A survey company maps farms, quarries and road corridors with its own crews, and pays for its own repairs. It needs a fixed-wing mapping drone that one person can carry to a field edge, put together, start by hand and recover on rough grass, with no runway or launcher. Crews fly several times a day on dusty or wet ground, but not in rain. Most damage comes from landings, so it should stay cheap and be confined to pieces that can be swapped.

The drone carries the company's existing camera, which looks straight down. It works with its 14.8 V chargers and 915 MHz ground radio. Photo positions must be good enough to do without ground markers. The person launching must not be at risk from the propulsion.

| Need | Target or limit |
|---|---|
| Volume | 300 a year |
| Span | 1.5 m |
| Take-off mass with camera | 3.1 kg at most |
| Longest piece when packed | 900 mm at most |
| Rigging | one person, 5 minutes, no tools |
| Flight time at 20 m/s | 45 minutes at least |
| Climb at 20 m/s | 5 m/s at least |
| Electric supply | 14.8 V, 500 W |
| Turn load | 3 g |
| Full steering | up to 25 m/s |
| Touchdown with drift | 10 N sideways at a wing tip |
| Photo position | within 50 mm |
| Camera | 0.39 kg; body 69.5 mm across, 53 mm high; lens 53 mm across, 36 mm long, M49 filter thread; 1/4-20 socket in its side |
| Camera view | 58° by 40°, unobstructed |
| Build cost without camera | €2,500 at most |

**Design reasoning**

Axes: x right, y forward, z up. The wing's chord plane is at z = 130 and the lowest point is near z = 0.

**What the brief loads**

I book 1,550 g for the empty aircraft, 820 g for the battery and 390 g for the camera: 2.76 kg. Summed part by part it comes to about 2.6 kg. A 3 g turn needs 2.76 × 9.81 × 3 = 81 N of lift, or about 40 N a side, which I place at x = 390.

**Decisions**

1. **No tail.** The nose lies 302 mm ahead of the balance point. A tail 600 mm behind that point would make the body longer than 900 mm, so it would need another joint, and it would be exposed on landing. A swept flying wing with two elevons and tip fins avoids both. The price is a narrow balance range. The battery therefore slides 20 mm, which moves the balance by 20 × 820/2,760 = 6 mm. I estimate balance at y = 67, 22 mm ahead of the neutral point.

2. **Foam skin, carbon bones.** Composite shells would be stiffer, but each needs hours of lay-up and cracks on stones. At 300 a year and €2,500, moulded EPO foam costs less and takes knocks. Trailing edges and the fins' edges are 3 mm thick, so that the beads fill them. Carbon tubes carry the bending.

3. **Two panels that slide on.** A one-piece wing is 1,500 mm long and can't be packed. Each panel with its fin measures about 816 mm corner to corner. A 10 × 8 mm carbon joiner crosses the body at y = 45. If it carried all the bending to the centre line, it would see 40 × 390/58 mm³ = 269 MPa. An 8 × 6 mm tube would see 454 MPa, too near the roughly 570 MPa that woven carbon bears in compression. A 6 mm joiner at y = -22 fixes the angle. It lies 1.5 mm below the chord plane, so no panel goes on upside down.

4. **A finger lock instead of screws.** A grooved pin on each panel pushes a sprung slider aside, and the slider drops 1.4 mm deep into the groove. Releasing it takes 2 springs × 0.48 N/mm × 6.5 mm = 6 N. The servo lead's root plug mates on the same stroke; its socket floats 0.5 mm.

5. **A spar for the outer wing.** Beyond the joiner, 17 N acts at x = 548. Two plywood ribs, at x = 246 and 372, tie a 6 × 4 mm carbon spar to the joiner sleeves. At the outer rib the spar sees 17 × 176/17 mm³ = 176 MPa.

6. **A folding propeller at the back.** Camera and battery need the nose. A rigid 305 mm propeller on an axis at z = 109 would reach 44 mm below the fins' feet and break on landing. Folding blades trail behind the spinner. The motor turns 0.45 N m at 9,000 rpm, or 424 W, from 14.8 V × 33.8 A = 500 W. Each 8 g blade pulls about 500 N on its M3 pivot, hence class 12.9 screws.

7. **The motor sits inside the tail.** A 2.5 mm aluminium cross carries it and lets cooling air out between its arms. A nylon liner separates the 42 mm bell from the foam. It clears the bell by 4.5 mm, and by 1.5 mm over the phase wires.

8. **Elevon drive.** At 25 m/s and 25° of throw the air asks about 0.14 N m. The servo gives 0.35 N m stalled and a third of that continuously. With a 13 mm arm and a 17 mm horn, the hinge gets 0.15 N m continuous and 0.46 N m peak. A carbon torque tube sunk in the elevon limits its twist.

9. **Fins that meet the ground.** The tip fins hang down and touch first. A 3 mm carbon stay runs from the spar's end to the foot. Alone, it would see 10 × 121/2.65 mm³ = 456 MPa under the drift load, about half of what solid carbon rod bears. ABS guards take the abrasion.

10. **Launch.** Hollows in the body's flanks give a grip at the balance point, about 290 mm ahead of the propeller. The throttle is shut at every power-up. After arming, the motor starts only once the throw is felt and the hand is clear. Then 22 N on 2.76 kg gives 8 m/s².

**How the pieces are made**

- Body halves, hatches, wing panels, undersides and fins: moulded EPO, with 1.5° of draft in pockets and 4° where mould halves shut on each other.
- Elevons: both sawn from one foam profile.
- Collar, tail skid, spinner, cradle, top panel, horns, lock housings, knees, servo frames and covers: sintered PA12. There are 13 designs. At an assumed €4,000 per injection tool they would add €173 to each aircraft in the first year.
- Trays and ribs: laser-cut plywood.
- Belly skid: vacuum-formed ABS. Fin guards: laser-cut ABS. Leading-edge strips: sawn PVC profile.
- Firewall, antenna plate and lock sliders: laser-cut aluminium. Collet, backplate, yoke and lock pins: turned or milled aluminium.
- Horn washers: turned brass. Lock springs: coiled stainless wire. Autopilot and power boards: FR4, etched and reflowed.
- Bought: motor, 60 A controller, 10 Ah battery, servos, blades, carbon tubes, RTK receiver, 915 MHz 1 W radio, antennas, sensors and an M49 filter that shields the lens.

**Leads and hoses**

- The battery plug is the isolator. The converters are fed ahead of the motor's 60 A fuse, so a blown fuse leaves the steering alive.
- Battery, power-board, servo and top-panel leads lie in loops, so these units lift out before they are unplugged.
- Two hoses join the pitot tube to its sensor. The compass sits in the left root, away from heavy leads.

**Assembly and service**

1. Bond sleeves, ribs, spar and knee into a frame. Bond it into the panel, and close the underside.
2. Add root rib, edge strip, fin and stay, tape on the guard, then add elevon and servo.
3. Bond trays, cradle, sleeves and locks into the lower body. Add the upper body and root ribs, tape on the skids, and add the collar.
4. Screw in the motor. Plug its wires into the controller at the belly opening, and seat the controller.
5. Fit boards, modules, propeller, camera and battery.
6. In the field, push the joiners through and slide the panels on until they click.

Boards and controller come out through the belly hatch, and each servo comes out with its cover. Worn skids and guards peel off, and new ones are taped to the clean, dry foam. A damaged panel is swapped whole.

**Check against the brief**

- Volume: the processes suit 300 a year.
- Span: met, 1,500 mm over the fins.
- Mass: 2.76 kg booked; to be weighed. Denser foam would add mass and move the balance aft.
- Packed length: met, 816 mm.
- Rigging: no tools; the time is to be tested.
- Flight time: 148 Wh × 0.8/125 W = 57 minutes; to be tested.
- Climb: (12 - 3) N × 20 m/s/27.1 N = 6.6 m/s from estimated thrust and drag; to be tested.
- Supply: 14.8 V is met by 4 cells × 3.7 V; whether the company's chargers suit lithium polymer is still to be asked. Left alone, the motor would draw 45 A, or 666 W, for seconds. The autopilot therefore reads the battery's current and voltage, and cuts the throttle back to hold the draw to 500 W, or 33.8 A at 14.8 V. The limit is to be tested, and launch thrust and climb are to be measured at it.
- 3 g turn: not met yet. Tubes and spar bear it by calculation, but the servo cover bridges a large opening in the panel and has little estimated reserve; to be load-tested. If it fails in a turn the aircraft can fall on someone, so before release cover and frame must be stiffened until they bear 1.5 × 3 = 4.5 g in that test, at the cost of some grams. A thicker sheet alone won't do, because the arm's slot and the clevis's trough cut across it: the load's way round them, the walls and the screws' grip have to be worked out.
- Steering at 25 m/s: not shown. The servo has 9% in hand continuously, but on an estimated load. That load is to be measured, and a stronger servo fitted if it exceeds 0.15 N m; elevon twist is to be tested.
- Drift touchdown: the stay meets 10 N by calculation; the knee and the bonded fin are to be tested.
- Photo position: RTK receiver fitted, but its antenna stands 140 mm behind the lens axis. The software must correct for that by heading and tilt; to be tested.
- Camera: fits, its 69.5 mm body in a 71.5 mm well and its 53 mm lens in a 62 mm one. The view is met: its corner ray leaves the belly about 27 mm from the lens axis, inside a 32 mm radius.
- Radio: the 915 MHz band matches; the company must say which protocol its ground radio speaks.
- Launch safety: the throttle gate and start delay are to be tested.
- Dust and wet ground: open. The filter shields the lens, but two 22 × 20 mm nose inlets lead air past bare boards. Mesh and a coating for the boards have to be worked out before release.
- Cost: not costed; quotes must first be summed against €2,500. Foam moulds, printed small parts and shared elevon stock serve it.
- Weak spot, unresolved: the fins touch first and are bonded on, so a broken one costs a whole panel. Either the fin must be made to come off, or the company must agree to that cost.
- Swapping after landings: not met for the fins, as above; skids and guards hold in shear by calculation. Glued skids and guards would have to be cut off, so double-sided cloth tape holds them. The smallest taped face is a guard's, 2,400 mm². If it alone braked a 3 g landing at a friction of 0.5, it would see 2.76 × 9.81 × 3 × 0.5/2,400 = 0.017 MPa; I assume that the tape bears 0.1 MPa. All the tape weighs about 7 g and moves the balance by less than 1 mm. Whether wet grass lifts its edges, or a touchdown with drift peels a guard off the fin's inner face, is to be tested.

The model doesn't yet include the stiffened servo cover and frame, the inlets' mesh, the boards' coating or a fin that comes off.

design.py (build123d, millimetres) builds the pieces and their assembly, and ends with product, the parts list, where each made piece names the folder of its shop programs. Part 1 of 3:

FILE: design.py
"""Flying-wing mapping drone: x along the right wing, y forward, z up."""

import math
from bisect import bisect
from functools import cache
from itertools import accumulate

from build123d import *


# ---------------------------------------------------------------- wing
SPAN = 1500
CHORD_Z = 130  # chord plane, and the parting of the wing moulds
SEAM_X = 145  # where a panel meets the body
RIB_T = 1.5
FIN_T = 8
BODY_X, PANEL_X, TIP_X = SEAM_X - RIB_T, SEAM_X + RIB_T, SPAN / 2 - FIN_T
ROOT_LE, ROOT_TE = 190, -104
TIP_LE, TIP_TE = -66, -231
UP, DOWN = 0.046, 0.049  # section above and below the chord plane, of the chord
CREST = 0.3  # thickest place, of the chord
TE_LAND = 3  # thinnest edge that foam beads fill
STRIP_DEEP, STRIP_HIGH = 2.2, 6  # wear strip on the leading edge
DRAFT = 1.5
SHUT_OFF = 4  # lean of the walls on which the two halves of a mould shut
LE_SWEEP = math.degrees(math.atan((ROOT_LE - TIP_LE) / (TIP_X - SEAM_X)))
TE_SWEEP = math.degrees(math.atan((ROOT_TE - TIP_TE) / (TIP_X - SEAM_X)))

# ---------------------------------------------------------------- fins
FIN_FRONT, FIN_TAIL = ((-214, 1.2), (-180, 9), (-141, 36), (-105, 66), (-81, 100)), (-345, 16)  # (y, z) from the foot up the front edge; the aft corner
FIN_LAND = 3
FIN_ROWS = ((FIN_LAND, 0, 0, 1), (5.5, 3, 16, 0.86), (7.3, 10, 36, 0.55), (FIN_T, 20, 54, 0.15))  # thickness, set back in front, set back behind, share of the crest
KNEE_SOCKET, KNEE_LEG = (8.8, 20), (9.4, 24, 7.2)  # a knee on the spar's end: its socket across and long, its leg wide, long and thick
STAY_D, STAY_L, STAY_FROM, STAY_RAKE, STAY_OUT = 3, 145, 4.5, 36, 4.7  # a carbon rod from the knee to the foot, sunk in the fin's outer face
GUARD_T, GUARD_PROUD, GUARD_WIDTHS = 1.5, 1, (10, 10, 6, 6, 6)  # on the fin's inner face, from the foot up

# ---------------------------------------------------------------- centre body
TAIL_Y = -197
THRUST_Z = 109
NOSE_Z = 88
# x, leading edge, trailing edge, length of the nose's round, length of the run-out, bluntness of the run-out
PLAN = ((-6, 369, -290, 98, 165, 0.5), (6, 369, -290, 98, 165, 0.5), (19, 367, -256, 98, 175, 0.5), (31, 362, -196, 108, 180, 0.55), (42, 352, -150, 122, 185, 0.68),
        (52, 333, -128, 135, 185, 0.78), (59, 298, -117, 130, 185, 0.82), (66, 244, -111, 112, 185, 0.86), (77, 216, -105, 100, 190, 0.92), (96, 207, -102, 95, 200, 1),
        (120, 201, -99, 92, 210, 1), (SEAM_X, ROOT_LE, ROOT_TE, 88, 206, 1), (195, 168, -114, 84, 198, 1))
# y, back, keel, half width of the belly
PROFILE = ((-300, 143, 75, 60), (-200, 143, 75, 60), (-120, 142, 70, 56), (-40, 142, 66, 54), (20, 147, 55, 57), (90, 150, 34, 60), (160, 145, 35, 60), (240, 135, 36, 64),
           (320, 135, 37, 70), (380, 135, 37, 70))
SPINE = 44  # half width of the back's hump
# the line where the upper and lower mouldings meet: how far it sinks toward nose and tail, and how that fades toward the wings
NOSE_DROP = ((150, 0), (190, 0), (236, 19), (300, CHORD_Z - NOSE_Z), (335, CHORD_Z - NOSE_Z), (400, CHORD_Z - NOSE_Z))
TAIL_DROP = ((-300, CHORD_Z - THRUST_Z), (-190, CHORD_Z - THRUST_Z), (-140, 34), (-100, 24), (-55, 0), (-25, 0))
TAIL_FADE = ((0, 1), (55, 1), (120, 0), (140, 0))
TRAIL_X, TRAIL_Y = 60, -76  # outside and aft of these the thin trailing edge is all of the upper moulding
HATCH_PLAN = ((45, 93), (53, 165), (47, 245), (80, 245), (80, 400))  # right half
HATCH_GAP = 0.4
HATCH_MAGNETS = ((46, 165, CHORD_Z), (7, 347, NOSE_Z))
PEG, HATCH_PEG, BODY_PEG = (8, 16), (47, 303, 97), (57, -40, 133.5)  # moulded pegs that place the hatch and the upper body: x, y and top
GRIP = (41, 75, 56, 122, 72, 30, 10)  # hollows for the thrower's thumb and fingers, in the pod's flanks at the balance point
BELLY_PLAN, BELLY_SEAT, BELLY_WALL = ((36, -94), (37, -25), (46, -1), (46, 49)), 86, 6  # hatch under the boards, right half
BELLY_RIM = 2  # a flat along both sides of its opening, where the belly would run out to a feather edge
BELLY_MAGNETS = ((27, -87.5, BELLY_SEAT), (39.5, 42, BELLY_SEAT))
PANEL_FRONT, PANEL_BACK, PANEL_SEAT = (44, 92.5), (40, 8), 139  # black top panel: corners, and its seat in the foam
PANEL_MAGNETS = ((32, 60, PANEL_SEAT), (29, 20, PANEL_SEAT))
PANEL_RIBS = (18, 26, 34)
MAGNET = (6, 3)
WHIP_Y, WHIP_Z = 57, 153
ARMING_Y, ARMING_Z, ARMING_D = 31, 151.6, 7  # the arming button on the panel's ridge
HELIX_Y, HELIX_Z, HELIX, HELIX_FOOT = -49, 140.5, (25, 52), (1, 3, 5)  # its foot flares: by, straight and tapered height
SMA_D, SMA_PITCH, SMA_L, SMA_NUT = 6.35, 0.706, 9, 2  # SMA, 1/4-36
SKID_FROM, SKID_TOP, SKID_T = 124, 54, 1  # belly skid, from the rim of the lens opening forward
KEEL = ((-98, 76), (-98, 67), (-108, 52), (-138, 37), (-156, 39), (-166, 70), (-166, 76))  # tail skid, (y, z)
KEEL_WINDOW = ((-115, 61), (-141, 46), (-150, 47), (-155, 63))
KEEL_T, SADDLE_HALF, SADDLE_SCALE = 3, 32, 1.03  # its saddle spreads a landing over the tail's underside

# ---------------------------------------------------------------- bays
# In EPO, with 170 g of leads and glue, the aircraft weighs 2.6 kg and balances at y = 67: 22 mm, or 9% of the 254 mm mean chord, ahead of the neutral point.
BATTERY, BATTERY_Y, BATTERY_TRAVEL = (65, 160, 36), 222, 20
BATTERY_FROM, BATTERY_FLOOR, BATTERY_TRAY_T = 137, 62, 2
BATTERY_TO = BATTERY_FROM + BATTERY[1] + BATTERY_TRAVEL
STRAP_YS, STRAP = (180, 270), (20, 1.2)
BAY_FLOOR, BAY_HALF = 78, 38.5  # the step that runs from the camera to the nose
CAMERA_Y, CAMERA_D, CAMERA_H, CAMERA_FOOT = 91, 69.5, 53, 39
CRADLE_T, BULKHEAD_T = 2.5, 3
CAMERA_Z = BAY_FLOOR + CRADLE_T
BULKHEAD_Y = CAMERA_Y + CAMERA_FOOT
TRIPOD_D, TRIPOD_PITCH, TRIPOD_L, TRIPOD_Z = 6.35, 1.27, 7.9, 108  # 1/4-20 camera socket, which takes 5 mm of screw
LENS_WELL, LENS_D, LENS_L = 62, 53, 36
FILTER_D, FILTER_PITCH, FILTER_IN, FILTER_T = 49, 0.75, 2, 3.4  # an M49 x 0.75 filter keeps grit and water off the lens, and is cheap to change
XT60_X, BULKHEAD_Z, XT60_PITCH = 33, 114, 22
XT60, XT60_NOSE, XT60_POLES, XT60_HOLE = (8.2, 15.6), (6.6, 14, 7), 7.2, 2.7  # XT60: body, nose, pitch of the poles, and the board's holes for an XT60PW
XT60_REACH = {"battery": 16.35, "controller": 7.65}  # from the poles of an XT60PW, male and female, to its mating face
TRAY_Z, TRAY_T, TRAY_HALF, TRAY_FRONT, TRAY_BACK = 105, 2, 48, 49, -64
BOARD_T, BOARD_GAP, BOARD_CORNER = 1.6, 8, 3
BOARD_Z = TRAY_Z - BOARD_GAP  # the boards hang under the tray, with their plugs and screws toward the belly hatch
PILOT, PILOT_Y = (62, 54), 20
POWER, POWER_Y = (62, 54), -36
BOARD_HOLES = [(x, y) for x in (-27, 27) for y in (-23, 23)]
PILOT_PLUGS = {"radio": (-26, -12), "right servo": (-26, 0), "camera": (-26, 12), "receiver": (26, -12), "left servo": (26, 0), "compass": (26, 12),
               "airspeed": (-14, 22), "arming": (1, 22), "usb": (15, 22), "power": (12, -22), "throttle": (-6, -22), "pilot": (-15.5, -22)}
POWER_PLUGS = {"battery": (-12, -19), "controller": (12, -19), "power": (12, 18)}  # the two XT60PW face aft, over the belly opening
RISER_X, RISER_Y = 39.5, (3, 35)  # where the leads rise beside the autopilot
NICHE_X, NICHE_Y, NICHE_Z = 122, (-12, 33), (124, 135)
GH_HIGH = 7.3  # a JST GH socket with its plug in
MODULE, MODULE_X, MODULE_Y, MODULE_Z = (10, 52, 26), 47.5, 202, 84  # radio and receiver stand beside the battery
COMPASS, COMPASS_Y, COMPASS_SLOT = (16, 16, 5), 7, (18, 7)  # in the left root, far from magnets and heavy leads
ESC, ESC_Y, ESC_ROOF, ESC_SOCKETS = (30, 56, 13), -95, 134.5, (6, 24, 3)  # phase sockets, at its front end: pitch, place, height
# The pitot tube stands 56 mm out of the right shoulder, clear of the nose: the error at its static holes is 3% of the dynamic pressure.
PITOT_X, PITOT_Y, PITOT_Z, PITOT_D, PITOT_L, PITOT_STATIC = 73, 183, 117.5, 4, 100, 24
SENSOR, SENSOR_X, SENSOR_Y, BARB_PITCH = (18, 11, 10), 52, 148, 5  # in the wall between the battery bay and that shoulder
SENSOR_Z = PITOT_Z + BARB_PITCH / 2 - SENSOR[2] / 2
# Cooling: 880 mm2 of inlets, 1200 beside the camera, 770 through and round the motor, 780 at the firewall. In a climb at 15 m/s that passes 5.8 g/s,
# which the 105 W lost at full power warm by 18 K. Full power is for the first minute or two; cruise takes a quarter of it.
INLET_X, INLET, NOSE_BAY_Y = 27, (22, 20), 332  # fingertips lift the hatch here
LEAD_R, LEAD_WAY = 26.5, (18, 5.7)  # the phase wires pass this far under the motor's axis, in a way that takes their three plugs side by side
LINER_D, LINER_T, LINER_L, LINER_FLAT = 53, 1, 45, 23.5  # the collar's liner keeps the motor's heat off the foam, and the phase wires off the bell
BODY_WALL, ROOT_CELL = 6, (59, 126, 57, 180)  # the shoulders beside the pod are hollow
# pockets on the centre line: half width, aft end, front end, floor, mouth, corner radius
LOWER_BAYS = (
    (BATTERY[0] / 2 + 2, BATTERY_FROM, BATTERY_TO, BATTERY_FLOOR, 84, 3),  # battery
    *((BATTERY[0] / 2 + 1.7, y - STRAP[0] / 2 - 2, y + STRAP[0] / 2 + 2, BATTERY_FLOOR - 2, 66, 1) for y in STRAP_YS),
    (24, 142, 290, 45, 64, 8),  # crush space under the battery
    (BAY_HALF, 53, NOSE_BAY_Y, BAY_FLOOR, 134, 6),  # camera to nose
    (MODULE_X + MODULE[0] / 2 + 0.5, MODULE_Y - MODULE[1] / 2 - 3, 285, MODULE_Z, 133, 3),  # radio and receiver
    (46, 45, 156, 100, 135, 6),  # lanes for the battery leads
    (45, 58, 155, BAY_FLOOR + 4, 102, 6),  # and for the thin ones under them
    (TRAY_HALF + 0.5, TRAY_BACK - 2, TRAY_FRONT + 3, TRAY_Z, 136, 3),  # avionics tray
    (PILOT[0] / 2 + 2, -81, 62, BAY_FLOOR, 137, 3),  # boards, open to the belly hatch
    (RISER_X + 3, *RISER_Y, BELLY_SEAT - 3, 110, 3),
    (21, -158, -52, BELLY_SEAT - 1, 138, 6),  # under the speed controller
    (28, -152, -46, 93, 139, 6),  # cooling air and fingers beside it
    (LEAD_WAY[0] / 2, TAIL_Y - 6, -104, THRUST_Z - LINER_FLAT - LEAD_WAY[1], 92, 3))  # phase wires
UPPER_BAYS = (
    (40, TRAY_BACK + 4, 30, ESC_ROOF, 110, 6),  # over the tray
    (ESC[0] / 2 + 0.3, ESC_Y - ESC[1] / 2 - 0.3, -50, ESC_ROOF, 125, 3),  # the speed controller's seat
    (22, -156, -48, ESC_ROOF - 3.5, 90, 6), (28, -152, -46, 124, 91, 6))  # its leads, and the air beside it
PANEL_WELL, HATCH_BAYS, HATCH_WALL = (21, 24, 100, 122, 160, 6), ((38, 75, NOSE_BAY_Y + 6, 150, 85, 12), (50, 252, 288, 145, 86, 8)), 6
BELLY_BAYS = ((30, -78, 16, 45, 90, 6), (29, 8, 42, 66, 91, 6), (42, 14, 36, 79, 92, 3), (31, 30, 56, BAY_FLOOR, 93, 3))  # the belly hatch's hollows, and room for the leads to turn under their plugs
BELLY_GRIP = (4, 20, 22, 41, 60, 40, 5)  # two dimples to pinch it by

# ---------------------------------------------------------------- wing roots
MAIN_Y, MAIN_D, MAIN_END = 45, 10, 390
REAR_Y, REAR_D, REAR_END, REAR_DROP = -22, 6, 268, 1.5  # it lies under the chord plane, so that no panel goes on upside down
TUBE_WALL, TUBE_PLAY, END_PLAY, LEAD_IN = 1, 0.2, 0.5, 0.4  # the root ribs, all cut alike, space the sleeves while these are bonded
SPAR_D, SPAR_FROM, SPAR_TO = 6, (240, 15), (TIP_X + 3, -132)
# Two plywood ribs tie the spar to the sleeves. At 3 g the outer one hands on 41 N and the inner one 24 N; the plywood bears 15 MPa, the bond 3 and the spar 180.
TIES = {"inner": (246, 3, ((-28, -7.3), (53, -9), (53, 9), (-28, 4.3))), "outer": (372, 4, ((-32, -6), (53, -8), (53, 8), (-32, 6)))}  # x, thickness, corners about the chord plane
LEAD_D = 4.6  # the servo lead's way
COVER_PLAN = ((140, 170), (470, 37), (750, -93), (750, -148), (223, -38), (140, -38))  # the underside is a moulding of its own, bonded over sleeves, ribs, spar and lead
WING_WALL = 5
# hollows in panel and cover, corners anticlockwise; between the two ribs the foam is solid from the spar to the main sleeve
WING_CELLS = (((162, 56), (364, 56), (364, 65), (283, 99), (162, 99)), ((162, 111), (255, 111), (162, 151)), ((162, -13), (236, -13), (236, 34), (162, 34)),
              ((280, -41), (364, -58), (364, -31), (280, -6)), ((380, -62), (600, -108), (600, -99), (380, -35)), ((468, -42), (716, -115), (716, -87), (479, 15)))
PLUG_Y, PLUG, FUNNEL = 27, (12, 10, 5), 0.6
SOCKET_BODY, SOCKET_FLOAT = (13, 8), 0.5  # the root socket floats behind its rib, and follows the plug
LOCK_Y, LOCK = 105, (12, 36, 19)  # housing: deep, long, high
PIN_D, PIN_GROOVE, PIN_TAIL, PIN_BORE = 8, 5, 25, 8.6
SLIDER_T, SLIDER_STEM, SLIDER_EARS, SLIDER_PLAY, SLIDER_ROOM = 4, 14, 26, 0.4, 4.3
LOCK_DROP, LOCK_TRAVEL, LOCK_SLOT = 1.7, 2.4, 1.5  # the slider catches 1.4 deep; its slot still lets the pin pass with the button right in
SLIDER_TOP, SPRING_SEAT, EAR_FOOT, BUTTON_END = 5.5, -2, -4.5, -17  # from the pin's axis
SPRING_D, SPRING_WIRE, SPRING_FREE, SPRING_COILS, SPRING_Y = 3.6, 0.35, 14, 8, 11
SPRING_FITTED = SLIDER_TOP + LOCK_TRAVEL - SPRING_SEAT
TAPPING_HEAD, TAPPING_PILOT = 4.2, 1.7  # 2.2 mm screws for plastics
LOCK_SCREWS = [(y, EAR_FOOT - TAPPING_HEAD / 2) for y in (-SPRING_Y, SPRING_Y)]  # the slider's ears rest on their heads

# ---------------------------------------------------------------- elevons
ELEVON_FROM, ELEVON_TO, ELEVON_CHORD, ELEVON_T = 223, 664, 55, 11.5
ELEVON_NOSE, ELEVON_RANGE = 4.6, 25
HINGE_GAP, END_GAP = 0.8, 1.5
HORN_X, HORN_BACK = 433, 17  # the horn's place on the hinge line, and its screw behind that
HINGES = range(-205, 200, 130)  # along the hinge line, inboard from the horn
HINGE_D, HINGE_LEG = 3, 20
WASHER = (15, 3)
HORN_ARM, SERVO_ARM, ARM_T = 17, 13, 2
HORN_BASE, HORN_SADDLE = 12.5, (24, 3.6)  # the nut's seat under the top face; the saddle, long and thick
HORN_HOLE, LINK_PIN, LINK_EYE = 7, 2, 2.03  # horn and servo arm are reamed for plain pins: 0.2 degrees of play at the elevon
TORQUE_TUBE, TORQUE_AT = (5, 4, 440), (-25.5, -1.4)  # sunk in the underside; with it the tips keep 96% of their throw at 25 m/s
SERVO_AHEAD, SERVO_SUNK = 118, 3.3  # the servo's axis from the hinge line
SERVO, SERVO_AXIS, SERVO_EARS, SERVO_PITCH = (28.5, 13, 26), 7, 40, 35
SERVO_FOOT, ARM_AT = 19, 13.5  # along its axis from the ears: the case's bottom, and the arm
HATCH_SEAT, HATCH_T = -10, 2  # the servo cover's seat under the chord plane
SERVO_BAY, SERVO_BAY_AT, FRAME_WALL = (62, 68), (111, 25), 2.5
SERVO_PLUG = (124, 53)  # where the servo's own lead is plugged in, under its cover
SERVO_SCREWS = [(SERVO_BAY_AT[0] + x, y) for x in (-27.5, 27.5) for y in (ARM_AT + 4, 52)]  # one pair in line with the servo's posts
CLEVIS_L, CLEVIS_W, ROD_GRIP = 20, 6, 7

# ---------------------------------------------------------------- drive; lengths run aft from the motor's mounting face
COLLAR_T = 6
MOTOR_Y = TAIL_Y - COLLAR_T
COLLAR_SCALE, TONGUE_Y = 1.055, -125
TONGUE_FLANK = ((-187, THRUST_Z + 4), (-184, 118), (-178, 125.5), (-170, 132), (-160, 136), (-145, 137))  # (y, z): its edge is cut from the side where the tail is steep, so that it ends blunt
MOTOR_D, MOTOR_L, MOTOR_BASE, SHAFT_D, SHAFT_L, MOTOR_CROSS = 42, 46, 12, 5, 20, 25
LEAD_BOSS = (12, 7)  # where the phase wires leave the motor's base
FIREWALL_T, FIREWALL_PCD, WAVE_T = 2.5, 54, 0.5
RING_D, RING_FROM, RING_FLOOR, RING_TO = 70, 4.5, 11.5, 14.5
RING_BREAK = 0.3  # chamfer on the rim, where a hand turns it
HUB_D, YOKE_AT = 22, 18
YOKE_W, YOKE_H, PIVOT_R, SHOULDER, HEEL = 14, 9, 26, 8, 5.6  # 52/8 yoke for 8 mm blade shoulders
PIVOT_AT = YOKE_AT + YOKE_H / 2
COLLET_D, COLLET_FROM, COLLET_TO, COLLET_THREAD, COLLET_CONE, COLLET_SLIT = 8, 7, 41.5, 25, 10, 0.8
COLLET_CHAMFER, COLLET_TAPPED, SLIT_TO, COLLET_FLATS = 0.7, 8, 19, (6, 3.5)  # flats: across and long
YOKE_BORE, YOKE_SLOT, PIVOT_HOLE = COLLET_D + 0.1, YOKE_W + 0.1, 3.1
SPINNER_D, SPINNER_TO, SPINNER_WALL, SPINNER_SEAT = 55, 48, 1.5, 45
PROP_D, PROP_PITCH, SHANK_T = 305, 165, 6
BLADE = ((12, 7.6, 5.6, 0), (20, 17, 4.6, 0.7), (32, 24, 3.6, 1), (48, 25, 3, 1), (66, 24, 2.5, 1), (86, 21, 2, 1), (104, 17, 1.6, 1), (118, 12, 1.2, 1),
         (PROP_D / 2 - PIVOT_R, 6, 0.8, 1))  # place, chord, thickness, share of the twist
HUB_TURN, FOLDS, FOLD_RANGE = 3, (16, 31), 90

LOW, HIGH = (Align.CENTER, Align.CENTER, Align.MIN), (Align.CENTER, Align.CENTER, Align.MAX)


# ================================================================ curves and places
def tan(degrees):
    return math.tan(math.radians(degrees))


def cos(degrees):
    return math.cos(math.radians(degrees))


def sin(degrees):
    return math.sin(math.radians(degrees))


@cache
def faired(rows):
    """The rows with their corners rounded off, as a batten lies."""
    for _ in range(4):
        rows = (rows[0], *(tuple(p + (q - p) * t for p, q in zip(a, b)) for a, b in zip(rows, rows[1:]) for t in (0.25, 0.75)), rows[-1])
    return rows


def along(table, v):
    rows = faired(table)
    k = min(max(bisect(rows, (v,)), 1), len(rows) - 1)
    a, b = rows[k - 1], rows[k]
    t = min(max((v - a[0]) / (b[0] - a[0]), 0), 1)
    return [p + (q - p) * t for p, q in zip(a[1:], b[1:])]


def parting_z(x, y):
    return CHORD_Z - along(NOSE_DROP, y)[0] - along(TAIL_DROP, y)[0] * along(TAIL_FADE, abs(x))[0]


def edges_at(x):
    """A panel's leading and trailing edge."""
    return ROOT_LE - (x - SEAM_X) * tan(LE_SWEEP), ROOT_TE - (x - SEAM_X) * tan(TE_SWEEP)


def swell(y, side, front, back, nose, run, blunt, depth):
    """A section's height over (side 1) or under (-1) its middle line: a round nose, and a run-out with a little reflex."""
    a, b = max(1 - (front - y) / (nose * (1 - 0.12 * side)), 0), max(1 - (y - back) / run, 0)
    full = math.sqrt(max(1 - a * a, 0)) * max(1 - b ** (2.6 - 1.1 * blunt - 0.1 * side), 0) ** blunt
    return depth * full + side * TE_LAND / 2 * (front - y) / (front - back)


def body_z(x, y, side):
    crown, keel, belly = along(PROFILE, y)
    mid, chord = parting_z(x, y), ROOT_LE - ROOT_TE
    if side > 0:
        wing = CHORD_Z + UP * chord - along(NOSE_DROP, y)[0] / 2.2
        full = wing + (crown - wing) * math.exp(-((x / SPINE) ** 2))
    else:
        wing = mid - DOWN * chord
        full = wing + (keel - wing) * math.exp(-((x / belly) ** 4))
    return mid + swell(y, side, *along(PLAN, abs(x)), full - mid)


def wing_z(x, y, side):
    front, back = edges_at(x)
    chord = front - back
    return CHORD_Z + swell(y, side, front, back, CREST * chord, (1 - CREST) * chord, 1, chord * (UP if side > 0 else -DOWN))


def section_points(x, front, back, height, count=24):
    """From the trailing edge along the underside, round the nose and back over the top."""
    turn = 170 / count
    ys = [(k, front + (back - front) * (1 - cos(k * turn)) / (1 - cos(170))) for k in range(-count, count + 1)]
    return [Vector(x, y, height(x, y, 1 if k > 0 else -1)) for k, y in ys]


def section(points):
    return Wire([Edge.make_spline(points, parameters=list(range(len(points)))), Edge.make_line(points[-1], points[0])])


def at(origin, z_dir=(0, 0, 1), x_dir=None):
    return Location(Plane(origin=origin, x_dir=x_dir, z_dir=z_dir))


def twin(place):
    """The same place on the left side, for a piece that is symmetric about its own XZ plane."""
    plane = Plane(place)
    origin, z_dir, x_dir = (Vector(-v.X, v.Y, v.Z) for v in (plane.origin, plane.z_dir, plane.x_dir))
    return at(origin, z_dir, x_dir)


def both(*places):
    return [*places, *map(twin, places)]


# on the right hinge line at the horn: x forward, y inboard, z up
HINGE = at((HORN_X, edges_at(HORN_X)[1] + ELEVON_CHORD / cos(TE_SWEEP), CHORD_Z), x_dir=(sin(TE_SWEEP), cos(TE_SWEEP), 0))
ELEVON_SLOPE = math.degrees(math.atan((ELEVON_T - TE_LAND) / 2 / (ELEVON_CHORD - ELEVON_NOSE)))
HORN_SEAT = Location((-HORN_BACK, 0, ELEVON_T / 2 - (HORN_BACK - ELEVON_NOSE) * tan(ELEVON_SLOPE)), (0, -ELEVON_SLOPE, 0))  # on the elevon's top face
SERVO_PLACE = at((SERVO_AHEAD, ARM_AT, -SERVO_SUNK), (0, -1, 0), (1, 0, 0))
ARM_PIN, HORN_PIN = Vector(SERVO_AHEAD, 0, -SERVO_SUNK - SERVO_ARM), Vector(0, 0, -HORN_ARM)
ROD_WAY = (HORN_PIN - ARM_PIN).normalized()
ROD_L = round((HORN_PIN - ARM_PIN).length) - 2 * (CLEVIS_L - ROD_GRIP)
MOTOR = at((0, MOTOR_Y, THRUST_Z), (0, -1, 0), (1, 0, 0))
ROTOR = MOTOR * Rot(0, 0, HUB_TURN)
PIVOTS = [ROTOR * Rot(0, 0, turn) * Pos(PIVOT_R, 0, PIVOT_AT) for turn in (0, 180)]
SERVO_PLUG_PLACE = HINGE * at(SERVO_PLUG, x_dir=(0, 1, 0))
LOCK_PLACE = at((BODY_X, LOCK_Y, CHORD_Z), x_dir=(-1, 0, 0))
SPAR_WAY = (Vector(SPAR_TO) - Vector(SPAR_FROM)).normalized()
SPAR_L = round(math.dist(SPAR_FROM, SPAR_TO))
REAR_Z = CHORD_Z - REAR_DROP


def on_spar(x):
    return Vector(*SPAR_FROM, CHORD_Z) + SPAR_WAY * (x - SPAR_FROM[0]) / SPAR_WAY.X


def on_side(x):
    """A flat piece drawn in (y, z), from x outward."""
    return at((x, 0, 0), (1, 0, 0), (0, 1, 0))


STAY_WAY = Vector(0, -sin(STAY_RAKE), -cos(STAY_RAKE))
KNEE = Plane(on_spar(TIP_X), STAY_WAY, (1, 0, 0))  # on the right wing's tip face: x down the stay, z outboard
STAY = at(KNEE.from_local_coords((STAY_FROM, 0, STAY_OUT)), STAY_WAY, (1, 0, 0))
KNEE_MOUTH = on_spar(TIP_X) - SPAR_WAY * KNEE_SOCKET[1]
FIREWALL_HOLES = [(FIREWALL_PCD / 2 * cos(a), FIREWALL_PCD / 2 * sin(a)) for a in (45, 135, 225, 315)]
MOTOR_HOLES = [(MOTOR_CROSS / 2 * cos(a), MOTOR_CROSS / 2 * sin(a)) for a in (45, 135, 225, 315)]


# ================================================================ forms that the foam pieces are cut from
def block(x0, x1, y0, y1, z0, z1):
    return Solid.make_box(x1 - x0, y1 - y0, z1 - z0, Plane((x0, y0, z0)))


def rod(d, start, way, length):
    way = Vector(way)
    return Solid.make_cylinder(d / 2, length, Plane(origin=start, x_dir=(0, 0, 1) if abs(way.Z) < 0.01 else None, z_dir=way))


def trough(d, place, length, rise=10, lean=0):
    """A round-bottomed groove along the place's z, open toward its x; its walls may lean outward."""
    x, y = -d / 2 * sin(lean), d / 2 * cos(lean)
    mouth = y + (rise - x) * tan(lean)
    with BuildPart() as groove:
        with BuildSketch(Plane(place)):
            Circle(d / 2)
            Polygon((x, -y), (rise, -mouth), (rise, mouth), (x, y), align=None)
        extrude(amount=length)
    return groove.part


def well(x0, x1, y0, y1, floor, mouth, r=3, draft=DRAFT):
    """A pocket with round corners, which opens from its floor toward its mouth by the draft."""
    with BuildPart() as pocket:
        for z, more in ((floor, 0), (mouth, abs(mouth - floor) * tan(draft))):
            with BuildSketch(Plane.XY.offset(z)):
                with Locations(((x0 + x1) / 2, (y0 + y1) / 2)):
                    RectangleRounded(abs(x1 - x0) + 2 * more, y1 - y0 + 2 * more, r + more)
        loft(ruled=True)
    return pocket.part


def bay(half, *sizes):
    return well(-half, half, *sizes)


def round_well(d, x, y, floor, mouth):
    deep = abs(mouth - floor)
    return Solid.make_cone(d / 2, d / 2 + deep * tan(DRAFT), deep, Plane((x, y, floor), (1, 0, 0), (0, 0, mouth - floor)))


def prism(corners, z0, z1, grow=0, r=0, taper=0):
    with BuildPart() as bar:
        with BuildSketch(Plane.XY.offset(z0)) as plan:
            Polygon(*corners, align=None)
            if r:
                fillet(plan.vertices(), r)
            if grow:
                offset(amount=grow)
        extrude(amount=abs(z1 - z0), dir=(0, 0, math.copysign(1, z1 - z0)), taper=taper)
    return bar.part


def raised(skin, by, *plans):
    """The skin, lifted, over these plans."""
    return [skin.moved(Pos(0, 0, by)) & plan for plan in plans]


def whole(half):
    return (*half, *((-x, *rest) for x, *rest in half[::-1]))


@cache
def body_form():
    """The blended centre body: sections along the span, closer together where the outline turns fast."""
    xs = [k / 4 for k in range(4 * 170 + 1)]
    run = [0, *accumulate(math.hypot(b - a, sum(abs(p - q) for p, q in zip(along(PLAN, a)[:2], along(PLAN, b)[:2])) / 3) for a, b in zip(xs, xs[1:]))]
    half = [xs[min(bisect(run, run[-1] * k / 26), len(xs) - 1)] for k in range(1, 27)]
    return Solid.make_loft([section(section_points(x, *along(PLAN, abs(x))[:2], body_z)) for x in (*(-x for x in half[::-1]), 0, *half)])


@cache
def body_skin():
    return body_form() & block(-BODY_X, BODY_X, TAIL_Y, 400, 0, 200)


def pegs(x, y, top, play=0):
    """A pair of tapered pegs that stand on the joint face, or with play their holes."""
    (wide, long), foot = PEG, parting_z(x, y) - 4
    plan = ((-wide / 2, -long / 2), (wide / 2, -long / 2), (wide / 2, long / 2), (-wide / 2, long / 2))
    return [Pos(s * x, y) * prism(plan, foot, top + 2 * play, play, 2.5, 3 * DRAFT) for s in (1, -1)]


@cache
def under_parting():
    """All that lies under the joint of the two body mouldings."""
    rows = [[Vector(x, y, parting_z(x, y)) for y in range(-250, 431, 17)] for x in range(-190, 191, 10)]
    form = Solid.make_loft([Wire([Edge.make_spline(row, parameters=list(range(len(row)))), *Wire.make_polygon([row[-1], (row[0].X, row[-1].Y, -40), (row[0].X, row[0].Y, -40), row[0]], close=False).edges()]) for row in rows])
    return form.fuse(*pegs(*HATCH_PEG), *pegs(*BODY_PEG))


def trailing_edges():
    return [well(s * TRAIL_X, s * 160, -150, TRAIL_Y, 100, 134, 6, SHUT_OFF) for s in (1, -1)]


@cache
def wing_skin():
    """A panel, with a flat on its leading edge for the wear strip."""
    form = Solid.make_loft([section(section_points(x, *edges_at(x), wing_z)) for x in (PANEL_X, TIP_X)], ruled=True)
    return form.cut(strip_place() * block(0, 20, -20, 20, -50, 750))


def strip_place():
    """On the flat of the right leading edge: x forward, z along the edge."""
    return at((PANEL_X, edges_at(PANEL_X)[0] - STRIP_DEEP / cos(LE_SWEEP), CHORD_Z), (cos(LE_SWEEP), -sin(LE_SWEEP), 0), (sin(LE_SWEEP), cos(LE_SWEEP), 0))


def sleeve_d(joiner):
    return joiner + 2 * TUBE_WALL


def magnet_pockets(places, way):
    return [rod(MAGNET[0] + 0.1, (x, y, z - way), (0, 0, way), MAGNET[1] + 1) for x, y, z in whole(places)]


def root_pockets(side):
    """What the upper (1) or lower (-1) body moulding holds of the wing roots: sleeves, locks, sockets, the leads' way, the pitot tube and a slot for the compass."""
    mouth, opening = CHORD_Z - 4 * side, (0, 0, -side)
    cuts = [rod(sleeve_d(MAIN_D) + 0.1, (-SEAM_X, MAIN_Y, CHORD_Z), (1, 0, 0), 2 * SEAM_X), trough(sleeve_d(REAR_D) + 0.1, at((-SEAM_X, REAR_Y, REAR_Z), (1, 0, 0), opening), 2 * SEAM_X, 5)]
    cuts.append(well(-NICHE_X, NICHE_X, *NICHE_Y, NICHE_Z[side > 0], mouth, draft=SHUT_OFF))
    wide, high = (size / 2 + SOCKET_FLOAT for size in SOCKET_BODY)
    for s in (1, -1):
        cuts += raised(body_form(), -side * BODY_WALL, well(s * ROOT_CELL[0], s * ROOT_CELL[1], *ROOT_CELL[2:], CHORD_Z + 19 * side, CHORD_Z - side, 8))
        cuts.append(well(s * (NICHE_X - 4), s * 150, COMPASS_Y - COMPASS_SLOT[0] / 2, COMPASS_Y + COMPASS_SLOT[0] / 2, CHORD_Z + side * COMPASS_SLOT[1] / 2, mouth, 1))
        cuts.append(well(s * (BODY_X - LOCK[0] - 0.1), s * 150, LOCK_Y - LOCK[1] / 2 - 0.1, LOCK_Y + LOCK[1] / 2 + 0.1, CHORD_Z + side * LOCK[2] / 2, mouth, 1))
        cuts.append(well(s * (SEAM_X - PLUG[0]), s * 150, PLUG_Y - wide, PLUG_Y + wide, CHORD_Z + side * high, mouth, SOCKET_FLOAT))
        cuts.append(rod(LEAD_D, (s * (NICHE_X - 5), PLUG_Y, CHORD_Z), (s, 0, 0), SEAM_X - NICHE_X))
    pitot = trough(PITOT_D + 0.1, at((PITOT_X, PITOT_Y - 10, PITOT_Z), (0, 1, 0), opening), 65, 14, SHUT_OFF)
    return [*cuts, pitot & well(PITOT_X - 9, PITOT_X + 9, PITOT_Y - 15, PITOT_Y + 50, PITOT_Z + 3 * side, PITOT_Z - 15 * side, draft=SHUT_OFF)]  # its end leans too


def motor_room(side):
    """The bore for the collar's liner."""
    bore = trough(LINER_D + 0.2, at((0, TAIL_Y - 5, THRUST_Z), (0, 1, 0), (0, 0, -side)), MOTOR_L + 8, LINER_D / 2 + 1)
    return bore & block(-40, 40, -210, -100, THRUST_Z - LINER_FLAT - 0.1, 150)


def panel_plan(grow, z0, z1):
    with BuildPart() as bar:
        with BuildSketch(Plane.XY.offset(z0)) as plan:
            with BuildLine():
                (x0, y0), (x1, y1) = PANEL_BACK, PANEL_FRONT
                Polyline((x0, y0), (x1, y1), (-x1, y1), (-x0, y0))
                ThreePointArc((-x0, y0), (0, y0 + 4), (x0, y0))
            make_face()
            fillet(plan.vertices().group_by(Axis.Y)[0], 12)
            fillet(plan.vertices().group_by(Axis.Y)[-1], 3)
            if grow:
                offset(amount=grow)
        extrude(amount=z1 - z0, dir=(0, 0, 1))
    return bar.part


@cache
def upper_cuts():
    """What is sunk into the upper body from beneath, and from above."""
    under = [*root_pockets(1), motor_room(1), *(bay(*sizes) for sizes in UPPER_BAYS), *pegs(*BODY_PEG, 0.15)]
    over = [prism(whole(HATCH_PLAN), 60, 170, r=4), panel_plan(0.5, PANEL_SEAT, 170), round_well(CAMERA_D + 2, 0, CAMERA_Y, 122, 160), bay(*PANEL_WELL),
            round_well(HELIX[0] + 0.2, 0, HELIX_Y, HELIX_Z - 1.5, 150), round_well(12, 0, HELIX_Y, 132, 150), *magnet_pockets(PANEL_MAGNETS, -1)]
    return under, over


def belly_plan(grow=0):
    return prism(whole(BELLY_PLAN), BELLY_SEAT, 30, grow, 4, -1)


def belly_rim():
    """Takes the feather edge off the sides of the belly opening, between its round corners."""
    (x0, y0), *knees, (x1, y1) = BELLY_PLAN
    line = [(y, body_z(x + BELLY_RIM, y, -1)) for x, y in ((x0, y0 + 4), ((x0 + knees[0][0]) / 2, (y0 + knees[0][1]) / 2), *knees, (x1, y1 / 2), (x1, y1 - 4))]
    with BuildPart() as rim:
        with BuildSketch(Plane.YZ):
            Polygon((y0 + 2, 40), (y1 - 2, 40), *line[::-1], align=None)
        extrude(amount=TRAIL_X, both=True)
    return rim.part


@cache
def belly_hatch_cuts():
    """What is sunk into the belly hatch from beneath, and from above."""
    aft, *front = (bay(*sizes) for sizes in BELLY_BAYS)
    under = [well(s * BELLY_GRIP[0], s * BELLY_GRIP[1], *BELLY_GRIP[2:]) for s in (1, -1)]
    return under, [*raised(body_form(), BELLY_WALL, aft), *front, *magnet_pockets(BELLY_MAGNETS, -1)]


@cache
def lower_cuts():
    """What is sunk into the lower body from beneath, and from above."""
    sill = (INLET[0] - INLET[1] * tan(SHUT_OFF)) / 2  # an inlet has its width at half its height
    under = [round_well(LENS_WELL, 0, CAMERA_Y, BAY_FLOOR + 2, 25), *(well(s * GRIP[0], s * GRIP[1], *GRIP[2:]) for s in (1, -1)),
             *(well(s * (BODY_X - 6), s * 150, LOCK_Y - SLIDER_EARS / 2 - 1, LOCK_Y + SLIDER_EARS / 2 + 1, CHORD_Z - LOCK[2] / 2 + 1, 110, 1) for s in (1, -1)),
             belly_plan(), belly_rim(), *magnet_pockets(BELLY_MAGNETS, 1)]
    over = [*trailing_edges(), *root_pockets(-1), motor_room(-1), *magnet_pockets(HATCH_MAGNETS, -1),
            *(bay(*sizes) for sizes in LOWER_BAYS), well(SENSOR_X - 18, ROOT_CELL[0] + 8, SENSOR_Y - SENSOR[0] / 2 - 0.5, SENSOR_Y + SENSOR[0] / 2 + 0.5, SENSOR_Z, 136, 1),
            *(well(x - sill, x + sill, BATTERY_TO - 8, 375, NOSE_Z - INLET[1], 103, draft=SHUT_OFF) for x in (INLET_X, -INLET_X))]
    return under, over


@cache
def hatch_form():
    return body_skin() & prism(whole(HATCH_PLAN), 60, 170, -HATCH_GAP, 4)


@cache
def hatch_cuts():
    return [*raised(body_form(), -HATCH_WALL, *(bay(*sizes) for sizes in HATCH_BAYS)), *magnet_pockets(HATCH_MAGNETS, 1), *pegs(*HATCH_PEG, 0.3)]


def tie_place(name, side=1):
    x, thick, _ = TIES[name]
    return Pos(0, 0, CHORD_Z) * on_side(side * x - thick / 2)


def tie_blank(name, play=0):
    _, thick, corners = TIES[name]
    return prism(corners, -play, thick + play, play, 5)


def root_grooves(side):
    """Half in a panel (1) and half in its cover (-1): sleeves, ribs, spar, knee, servo lead, both its plugs, and the lock pin's head and tail."""
    start, way = PANEL_X - 3, (1, 0, 0)
    return [rod(sleeve_d(MAIN_D) + 0.1, (start, MAIN_Y, CHORD_Z), way, MAIN_END - start), trough(sleeve_d(REAR_D) + 0.1, at((start, REAR_Y, REAR_Z), way, (0, 0, -side)), REAR_END - start, 5),
            rod(LEAD_D, (start, PLUG_Y, CHORD_Z), way, SERVO_PLUG_PLACE.position.X - start), rod(PIN_D + 4.4, (start, LOCK_Y, CHORD_Z), way, 5.2),
            rod(PIN_GROOVE + 0.1, (start, LOCK_Y, CHORD_Z), way, PIN_TAIL + 5.5), SERVO_PLUG_PLACE * block(-1, PLUG[0] + 0.1, -PLUG[1] / 2 - 0.1, PLUG[1] / 2 + 0.1, -PLUG[2] / 2 - 0.1, PLUG[2] / 2 + 0.1),
            rod(SPAR_D + 0.1, on_spar(SPAR_FROM[0] - 0.5), SPAR_WAY, SPAR_L), rod(KNEE_SOCKET[0] + 0.2, KNEE_MOUTH - SPAR_WAY / 2, SPAR_WAY, KNEE_SOCKET[1] + 6),
            *(tie_place(name) * tie_blank(name, 0.1) for name in TIES),
            block(start, SEAM_X + PLUG[0] + 0.1, PLUG_Y - PLUG[1] / 2 - 0.1, PLUG_Y + PLUG[1] / 2 + 0.1, CHORD_Z - PLUG[2] / 2 - 0.1, CHORD_Z + PLUG[2] / 2 + 0.1)]


def servo_pocket():
    (x, y), (long, wide) = SERVO_BAY_AT, SERVO_BAY
    return [HINGE * well(x - long / 2 - 0.2, x + long / 2 + 0.2, y - wide / 2 - 0.2, y + wide / 2 + 0.2, 0, -16),
            HINGE * well(x - long / 2 + 6, x + long / 2 - 6, y - wide / 2 + 3, y + wide / 2 - 3, SERVO[1] / 2 - SERVO_SUNK + 0.8, -6)]


@cache
def wing_blank():
    """The panel with the gap for the elevon."""
    x0, x1 = ELEVON_FROM - END_GAP, ELEVON_TO + END_GAP
    line = [(x, edges_at(x)[1] + (ELEVON_CHORD + HINGE_GAP) / cos(TE_SWEEP)) for x in (x0, x1)]
    gap = prism((line[0], (x0, -300), (x1, -300), line[1]), 110, 150)
    return wing_skin().cut(gap)


@cache
def wing_cuts(side):
    """What is sunk into a panel (1) or its cover (-1) from the face where they are bonded."""
    cells = raised(wing_skin(), -side * WING_WALL, *(prism(cell, CHORD_Z - side / 2, CHORD_Z + 12 * side, r=3, taper=DRAFT) for cell in WING_CELLS))
    return [*root_grooves(side), *cells]


def cover_seat(grow=0):
    return prism(COVER_PLAN, 105, CHORD_Z, grow, 4)


def hinge_holes(way):
    """Blind holes for the hinges' legs, forward into a panel (1) or aft into an elevon (-1), on the hinge line's axes."""
    return [rod(HINGE_D + 0.1, (0, y, 0), (way, 0, 0), HINGE_LEG + 1) for y in HINGES]


@cache
def wing_cover_form():
    return wing_skin() & cover_seat(-0.15)


def fin_front(insets):
    """The points of the front edge, each set in from the edge."""
    line = [Vector(p) for p in (FIN_TAIL, *FIN_FRONT, (TIP_LE, CHORD_Z))]
    return [p + Vector(0, 0, 1).cross(b - a).normalized() * inset for a, p, b, inset in zip(line, line[1:], line[2:], insets)]


def fin_outline(x, front=0, back=0, crest=1):
    """The wing tip's upper line, down the back edge, along the foot and up the swept front edge."""
    nose, tail = TIP_LE - front, TIP_TE + back
    top = [Vector(x, nose + (tail - nose) * (p.Y - TIP_LE) / (TIP_TE - TIP_LE), CHORD_Z + (p.Z - CHORD_Z) * crest) for p in section_points(TIP_X, TIP_LE, TIP_TE, wing_z, 12)[12:]]
    edge = [Vector(x, p.X, p.Y) for p in fin_front([front] * len(FIN_FRONT))] + top[:1]
    foot = Vector(x, FIN_TAIL[0] + back + 0.7 * front, FIN_TAIL[1] + 0.7 * front)
    ways = [(edge[0] - foot).normalized(), (edge[-1] - edge[-2]).normalized()]
    return Wire([Edge.make_spline(top, parameters=list(range(len(top)))), Edge.make_line(top[-1], foot), Edge.make_line(foot, edge[0]), Edge.make_spline(edge, ways)])


@cache
def fin_form():
    land = Solid.extrude(Face(fin_outline(TIP_X)), (FIN_LAND, 0, 0))
    return land + Solid.make_loft([fin_outline(TIP_X + t, *row) for t, *row in FIN_ROWS])


def fin_cuts():
    """Sunk from the outer face: a window for the knee's leg, and the stay's groove, which runs out at the foot."""
    wide, long, _ = KNEE_LEG
    with BuildPart() as window:
        with BuildSketch(KNEE.offset(-1)):
            SlotCenterPoint((long / 2, 0), (0, 0), wide + 0.1)
        extrude(amount=FIN_T + 3, taper=-DRAFT)
    return [window.part, trough(STAY_D + 0.1, STAY, STAY_L + 15)]


def left_of(right):
    with BuildPart() as left:
        add(right.mirror(Plane.YZ))
    return left.part


def carved(form, *cuts):
    with BuildPart() as piece:
        add(form)
        for cut in cuts:
            add(cut, mode=Mode.SUBTRACT, clean=False)
    return piece.part


# ================================================================ foam: EPO, moulded
@cache
def make_upper_body():
    under, over = upper_cuts()
    return carved(body_skin(), under_parting().cut(*trailing_edges()), *over, *under)


@cache
def make_lower_body():
    under, over = lower_cuts()
    return carved(body_skin() & under_parting(), *over, *under)


@cache
def make_battery_hatch():
    return carved(hatch_form(), under_parting(), *hatch_cuts())


@cache
def make_belly_hatch():
    under, over = belly_hatch_cuts()
    return carved(body_form() & belly_plan(-HATCH_GAP), *over, *under)


@cache
def make_right_wing():
    return carved(wing_blank(), cover_seat(), *servo_pocket(), *wing_cuts(1), *(HINGE * hole for hole in hinge_holes(1)))


def make_left_wing():
    return left_of(make_right_wing())


@cache
def make_right_wing_cover():
    return carved(wing_cover_form(), *servo_pocket(), *wing_cuts(-1))


def make_left_wing_cover():
    return left_of(make_right_wing_cover())


@cache
def make_right_fin():
    return carved(fin_form(), *fin_cuts())


def make_left_fin():
    return left_of(make_right_fin())


# ================================================================ airframe fittings
def make_fin_guard():
    """Stands proud of the fin's front edge and foot, and takes the ground; drawn in (y, z)."""
    outer, inner = fin_front([-GUARD_PROUD] * len(FIN_FRONT)), fin_front(GUARD_WIDTHS)
    foot = Vector(FIN_FRONT[0]) - Vector(FIN_TAIL)
    heel, toe = outer[0] - 0.96 * foot, inner[0] - 0.84 * foot
    up = Vector(TIP_LE, CHORD_Z) - Vector(FIN_FRONT[-2])
    with BuildPart() as guard:
        with BuildSketch():
            with BuildLine():
                for edge in (outer, inner):
                    Spline(*edge, tangents=(foot, up))
                Polyline(outer[0], heel, toe, inner[0])
                Line(outer[-1], inner[-1])
            make_face()
        extrude(amount=GUARD_T, dir=(0, 0, 1))
    return guard.part


@cache
def make_right_fin_knee():
    """Hands the fin's loads from its stay to the spar."""
    (across, deep), (wide, long, thick) = KNEE_SOCKET, KNEE_LEG
    socket, bores = rod(across, KNEE_MOUTH, SPAR_WAY, deep + 2), [rod(SPAR_D + 0.2, KNEE_MOUTH, SPAR_WAY, deep + 3.5), STAY * rod(STAY_D + 0.2, (0, 0, 0), (0, 0, 1), long + wide)]
    with BuildPart() as knee:
        add(socket)
        split(bisect_by=KNEE, keep=Keep.BOTTOM)
        with BuildSketch(KNEE):
            SlotCenterPoint((long / 2, 0), (0, 0), wide)
        extrude(amount=thick)
        add(bores, mode=Mode.SUBTRACT)
    return knee.part


def make_left_fin_knee():
    return left_of(make_right_fin_knee())


def tie_as_cut(name):
    """A rib with its holes for the sleeves that reach it, and for the servo lead."""
    blank = tie_blank(name)
    with BuildPart() as rib:
        add(blank)
        for y, z, d, end in ((MAIN_Y, 0, sleeve_d(MAIN_D) + 0.2, MAIN_END), (REAR_Y, -REAR_DROP, sleeve_d(REAR_D) + 0.2, REAR_END), (PLUG_Y, 0, LEAD_D, TIP_X)):
            if end > TIES[name][0]:
                with Locations((y, z)):
                    Hole(d / 2)
    return rib.part


def spar_through(name):
    """The spar's axis on a rib's own axes, where it crosses the rib's middle."""
    return tie_place(name).inverse() * at(on_spar(TIES[name][0]), SPAR_WAY)


def tie_rib(name):
    cut, spar = tie_as_cut(name), spar_through(name)
    with BuildPart() as rib:
        add(cut)
        with Locations(spar):
            Hole(SPAR_D / 2 + 0.05)
    return rib.part


def make_right_inner_rib():
    return tie_rib("inner")


def make_left_inner_rib():
    right = make_right_inner_rib()
    with BuildPart() as left:
        add(right.mirror(Plane.XY.offset(TIES["inner"][1] / 2)))
    return left.part


def make_outer_rib():
    return tie_rib("outer")


STRIP_SECTION = [(STRIP_DEEP * sin(a), -STRIP_HIGH / 2 * cos(a)) for a in range(0, 181, 20)]
STRIP_L = (TIP_X - PANEL_X) / cos(LE_SWEEP)


def make_edge_strip():
    with BuildPart() as strip:
        with BuildSketch(Plane.XY.offset(-5)):
            Polygon(*STRIP_SECTION, align=None)
        extrude(amount=STRIP_L + 10, dir=(0, 0, 1))
        for z, keep in ((0, Keep.TOP), (STRIP_L, Keep.BOTTOM)):  # both ends are mitred to the line of flight
            split(bisect_by=Plane((0, 0, z), z_dir=(sin(LE_SWEEP), 0, cos(LE_SWEEP))), keep=keep)
    return strip.part


def make_root_rib():
    outline = Face(section([Vector(p.Y, p.Z - CHORD_Z) for p in section_points(SEAM_X, ROOT_LE, ROOT_TE, wing_z)]))
    with BuildPart() as rib:
        with BuildSketch():
            add(outline)
            for y, z, d in ((MAIN_Y, 0, sleeve_d(MAIN_D) + 0.4), (REAR_Y, -REAR_DROP, sleeve_d(REAR_D) + 0.4), (LOCK_Y, 0, PIN_BORE)):
                with Locations((y, z)):
                    Circle(d / 2, mode=Mode.SUBTRACT)
            with Locations(*((LOCK_Y + y, z) for y, z in LOCK_SCREWS)):
                Circle(TAPPING_HEAD / 2 + 0.4, mode=Mode.SUBTRACT)
            for y, size, play in ((PLUG_Y, PLUG[1:], 2 * SOCKET_FLOAT), (COMPASS_Y, COMPASS_SLOT, 0.4)):
                with Locations((y, 0)):
                    Rectangle(size[0] + play, size[1] + play, mode=Mode.SUBTRACT)
        extrude(amount=RIB_T, dir=(0, 0, 1))
    return rib.part

@cache
def make_top_panel():
    """Follows the back, with six ribs and a ridge that carries the whip and the arming button; it lifts off the camera bay."""
    back = body_form() & block(-60, 60, 0, 100, 125, 170)
    shell, room = raised(back, 1, panel_plan(0, PANEL_SEAT, 170)) + raised(back, -0.5, panel_plan(-1.5, PANEL_SEAT - 1, 170))
    ribs = raised(back, 1.9, *(well(x - 1.5, x + 1.5, 22, 85, PANEL_SEAT + 1, 160, 1.4) for x in (*PANEL_RIBS, *(-x for x in PANEL_RIBS))))
    ridge = raised(back, 3, well(-9, 9, 17, 87, PANEL_SEAT + 1, 160, 8))
    room = room.cut(*(rod(MAGNET[0] + 3, (x, y, z - 2), (0, 0, 1), 20) for x, y, z in whole(PANEL_MAGNETS)))
    with BuildPart() as panel:
        add([*ribs, *ridge, shell], clean=False)
        add(room, mode=Mode.SUBTRACT, clean=False)
        with Locations(*whole(PANEL_MAGNETS)):
            Cylinder(MAGNET[0] / 2 + 0.05, MAGNET[1], align=LOW, mode=Mode.SUBTRACT)
        with Locations((0, WHIP_Y, WHIP_Z)):
            Cylinder(6.2, 6, align=HIGH)
            Hole(SMA_D / 2 + 0.275)
            with Locations((0, 0, -1.5)):
                Cylinder(5, 6, align=HIGH, mode=Mode.SUBTRACT)
        with Locations((0, ARMING_Y, ARMING_Z)):
            Cylinder(7.5, 4.5, align=HIGH)
            Hole(ARMING_D / 2 + 0.25)
            with Locations((0, 0, -2)):
                Cylinder(6.2, 4, align=HIGH, mode=Mode.SUBTRACT)
    return panel.part


@cache
def make_tail_collar():
    """A cap over the end of the tail, with a tongue that runs forward on the spine, a flange for the firewall, and a liner bonded in the tail round the motor."""
    tail = body_form() & block(-60, 60, MOTOR_Y - 20, TONGUE_Y + 15, 50, 160)
    shell = tail.scale(COLLAR_SCALE, about=(0, TAIL_Y, THRUST_Z))
    foam = body_form() & block(-70, 70, TAIL_Y, TONGUE_Y + 25, 40, 170)
    with BuildPart() as reach:
        with BuildSketch(Plane.XY.offset(THRUST_Z + 4)) as tongue:
            with BuildLine():
                Spline((39, TAIL_Y + 2), (29.5, TAIL_Y + 21), (19, TONGUE_Y - 24), (12, TONGUE_Y - 6), (0, TONGUE_Y), tangents=((-0.3, 1), (-1, 0)))
                mirror(about=Plane.YZ)
                Line((-39, TAIL_Y + 2), (39, TAIL_Y + 2))
            make_face()
            with Locations((0, TONGUE_Y - 24)):
                Ellipse(11, 19, mode=Mode.SUBTRACT)
        extrude(amount=45, dir=(0, 0, 1))
        with BuildSketch(Plane.YZ):
            with BuildLine():
                Spline(*TONGUE_FLANK)
                Polyline(TONGUE_FLANK[-1], (TONGUE_FLANK[-1][0], THRUST_Z), (TONGUE_FLANK[0][0], THRUST_Z), TONGUE_FLANK[0])
            make_face()
        extrude(amount=RING_D, both=True, mode=Mode.SUBTRACT)
        with Locations((0, TAIL_Y + 0.5, THRUST_Z)):
            Box(90, 5, 90)
    with BuildPart() as collar:
        add(shell)
        add(reach.part, mode=Mode.INTERSECT)
        with Locations(MOTOR):
            Cylinder(RING_D / 2 + 0.8, COLLAR_T, align=HIGH)
        add(foam, mode=Mode.SUBTRACT)
        with BuildSketch(Plane(MOTOR).offset(-COLLAR_T)) as liner:
            Circle(LINER_D / 2)
            split(bisect_by=Plane.XZ.offset(LINER_FLAT), keep=Keep.BOTTOM)
        extrude(amount=-LINER_L)
        with BuildSketch(Plane(MOTOR).offset(-COLLAR_T)):
            add(liner.sketch_local)
            offset(amount=-LINER_T)
        extrude(amount=-LINER_L, mode=Mode.SUBTRACT)
        with BuildSketch(Plane(MOTOR)):
            Circle(LINER_D / 2 - LINER_T)
            with Locations(*FIREWALL_HOLES):
                Circle(4.2, mode=Mode.SUBTRACT)
        extrude(amount=-COLLAR_T, mode=Mode.SUBTRACT)
        with Locations(MOTOR):
            with Locations((0, 2 - LEAD_R, 0)):
                Box(LEAD_WAY[0], 10, LEAD_BOSS[1] + 2, align=HIGH, mode=Mode.SUBTRACT)  # way for the phase wires
            with Locations(*FIREWALL_HOLES):
                Hole(2, COLLAR_T)  # for M3 heat-set inserts
    return collar.part


@cache
def belly_form():
    return body_form() & block(-70, 70, SKID_FROM - 8, 380, 20, SKID_TOP + 8)


@cache
def make_belly_skid():
    return carved(belly_form().moved(Pos(0, 0, -SKID_T)) & block(-80, 80, SKID_FROM, 390, 10, SKID_TOP), belly_form())


@cache
def make_tail_skid():
    """An open keel on a saddle that is taped round the tail's underside."""
    front, back = KEEL[0][0], KEEL[-1][0]
    tail = body_form() & block(-50, 50, back - 15, front + 15, 50, 105)
    saddle = tail.scale(SADDLE_SCALE, about=(0, (front + back) / 2, THRUST_Z)) & well(-SADDLE_HALF, SADDLE_HALF, back, front, 92, 55, 8)
    with BuildPart() as skid:
        with BuildSketch(Plane.YZ) as side:
            Polygon(*KEEL, align=None)
            fillet(side.vertices().filter_by(lambda v: v.Y < 60), 10)
            Polygon(*KEEL_WINDOW, align=None, mode=Mode.SUBTRACT)
            fillet(side.sketch_local.face().inner_wires()[0].vertices(), 2)
        extrude(amount=KEEL_T / 2, both=True)
        add(saddle, clean=False)
        add(tail, mode=Mode.SUBTRACT, clean=False)
    return skid.part


def make_antenna_plate():
    with BuildPart() as plate:
        Cylinder(HELIX[0] / 2, 1.5, align=LOW)
        Hole(SMA_D / 2 + 0.175)  # SMA bulkhead jack
    return plate.part


# ================================================================ wing locks; x runs inboard from the body's root face
def make_lock_housing():
    """Open below: with its two screws out, slider and springs drop out of the body."""
    roof = SLIDER_TOP + LOCK_TRAVEL
    with BuildPart() as housing:
        Box(*LOCK, align=(Align.MIN, Align.CENTER, Align.CENTER))
        fillet(housing.edges().filter_by(Axis.Z).group_by(Axis.X)[-1], 1.5)
        with BuildSketch(Plane.YZ):
            with Locations((0, roof)):
                Rectangle(SLIDER_EARS + 2 * SLIDER_PLAY, LOCK[2], align=(Align.CENTER, Align.MAX))
                with GridLocations(SLIDER_STEM + 2 * SLIDER_PLAY + 1.2, 0, 2, 1):  # guides between the stem and the springs
                    Rectangle(1.2, SLIDER_TOP - SPRING_SEAT - 0.8, align=(Align.CENTER, Align.MAX), mode=Mode.SUBTRACT)
        extrude(amount=SLIDER_ROOM, mode=Mode.SUBTRACT)
        with Locations(Plane.YZ):
            Hole(PIN_BORE / 2)
            with Locations(*LOCK_SCREWS):
                Hole(TAPPING_PILOT / 2)
        with BuildSketch(Plane.YZ.offset(LOCK[0])):
            with Locations((-SPRING_Y, 2), (SPRING_Y, 2)):
                RectangleRounded(10, 11, 2)
        extrude(amount=SLIDER_ROOM + 2 - LOCK[0], mode=Mode.SUBTRACT)
    return housing.part


def make_lock_slider():
    """Two springs on its ears press it down into the pin's groove; its foot is the button."""
    stem, ears = SLIDER_STEM / 2, SLIDER_EARS / 2
    with BuildPart() as slider:
        with BuildSketch() as plate:
            Polygon(*whole(((stem, BUTTON_END), (stem, EAR_FOOT), (ears, EAR_FOOT), (ears, SPRING_SEAT), (stem, SPRING_SEAT), (stem, SLIDER_TOP))), align=None)
            fillet(plate.vertices().group_by(Axis.Y)[0], 2)
            with Locations((0, -LOCK_DROP - LOCK_SLOT / 2)):
                SlotCenterToCenter(LOCK_SLOT, PIN_BORE, rotation=90, mode=Mode.SUBTRACT)
        extrude(amount=SLIDER_T, dir=(0, 0, 1))
    return slider.part


PIN_NECK = 2 + 2 * RIB_T
GROOVE_FROM, GROOVE_TO = PIN_NECK - 0.5, PIN_NECK + SLIDER_ROOM + 0.15
PIN_PROFILE = ((PIN_GROOVE / 2, -PIN_TAIL), (PIN_GROOVE / 2, 0), (PIN_D / 2 + 2, 0), (PIN_D / 2 + 2, 2), (PIN_D / 2, 2), (PIN_D / 2, GROOVE_FROM), (PIN_GROOVE / 2, GROOVE_FROM),
               (PIN_GROOVE / 2, GROOVE_TO), (PIN_D / 2, GROOVE_TO), (PIN_D / 2, GROOVE_TO + 1.3), (1.2, GROOVE_TO + 6.8))


def turned(profile):
    """A piece turned about z from its outline of (radius, z)."""
    with BuildPart() as piece:
        with BuildSketch(Plane.XZ):
            Polygon(*profile, align=None)
        revolve(axis=Axis.Z)
    return piece.part


def make_lock_pin():
    """Its head lies behind the panel's rib, and its tail in the foam takes knocks."""
    return turned(((0, -PIN_TAIL), *PIN_PROFILE, (0, PIN_PROFILE[-1][1])))


def tube(outer, inner, length, point=0, mouth=0):
    """Its ends may be chamfered outside (point) or inside (mouth)."""
    with BuildPart() as pipe:
        with BuildSketch():
            Circle(outer / 2)
            Circle(inner / 2, mode=Mode.SUBTRACT)
        extrude(amount=length)
        if point or mouth:
            chamfer(pipe.edges().filter_by(GeomType.CIRCLE).group_by(SortBy.RADIUS)[-1 if point else 0], point or mouth)
    return pipe.part


def make_lock_spring():
    return tube(SPRING_D, SPRING_D - 2 * SPRING_WIRE, SPRING_FITTED)
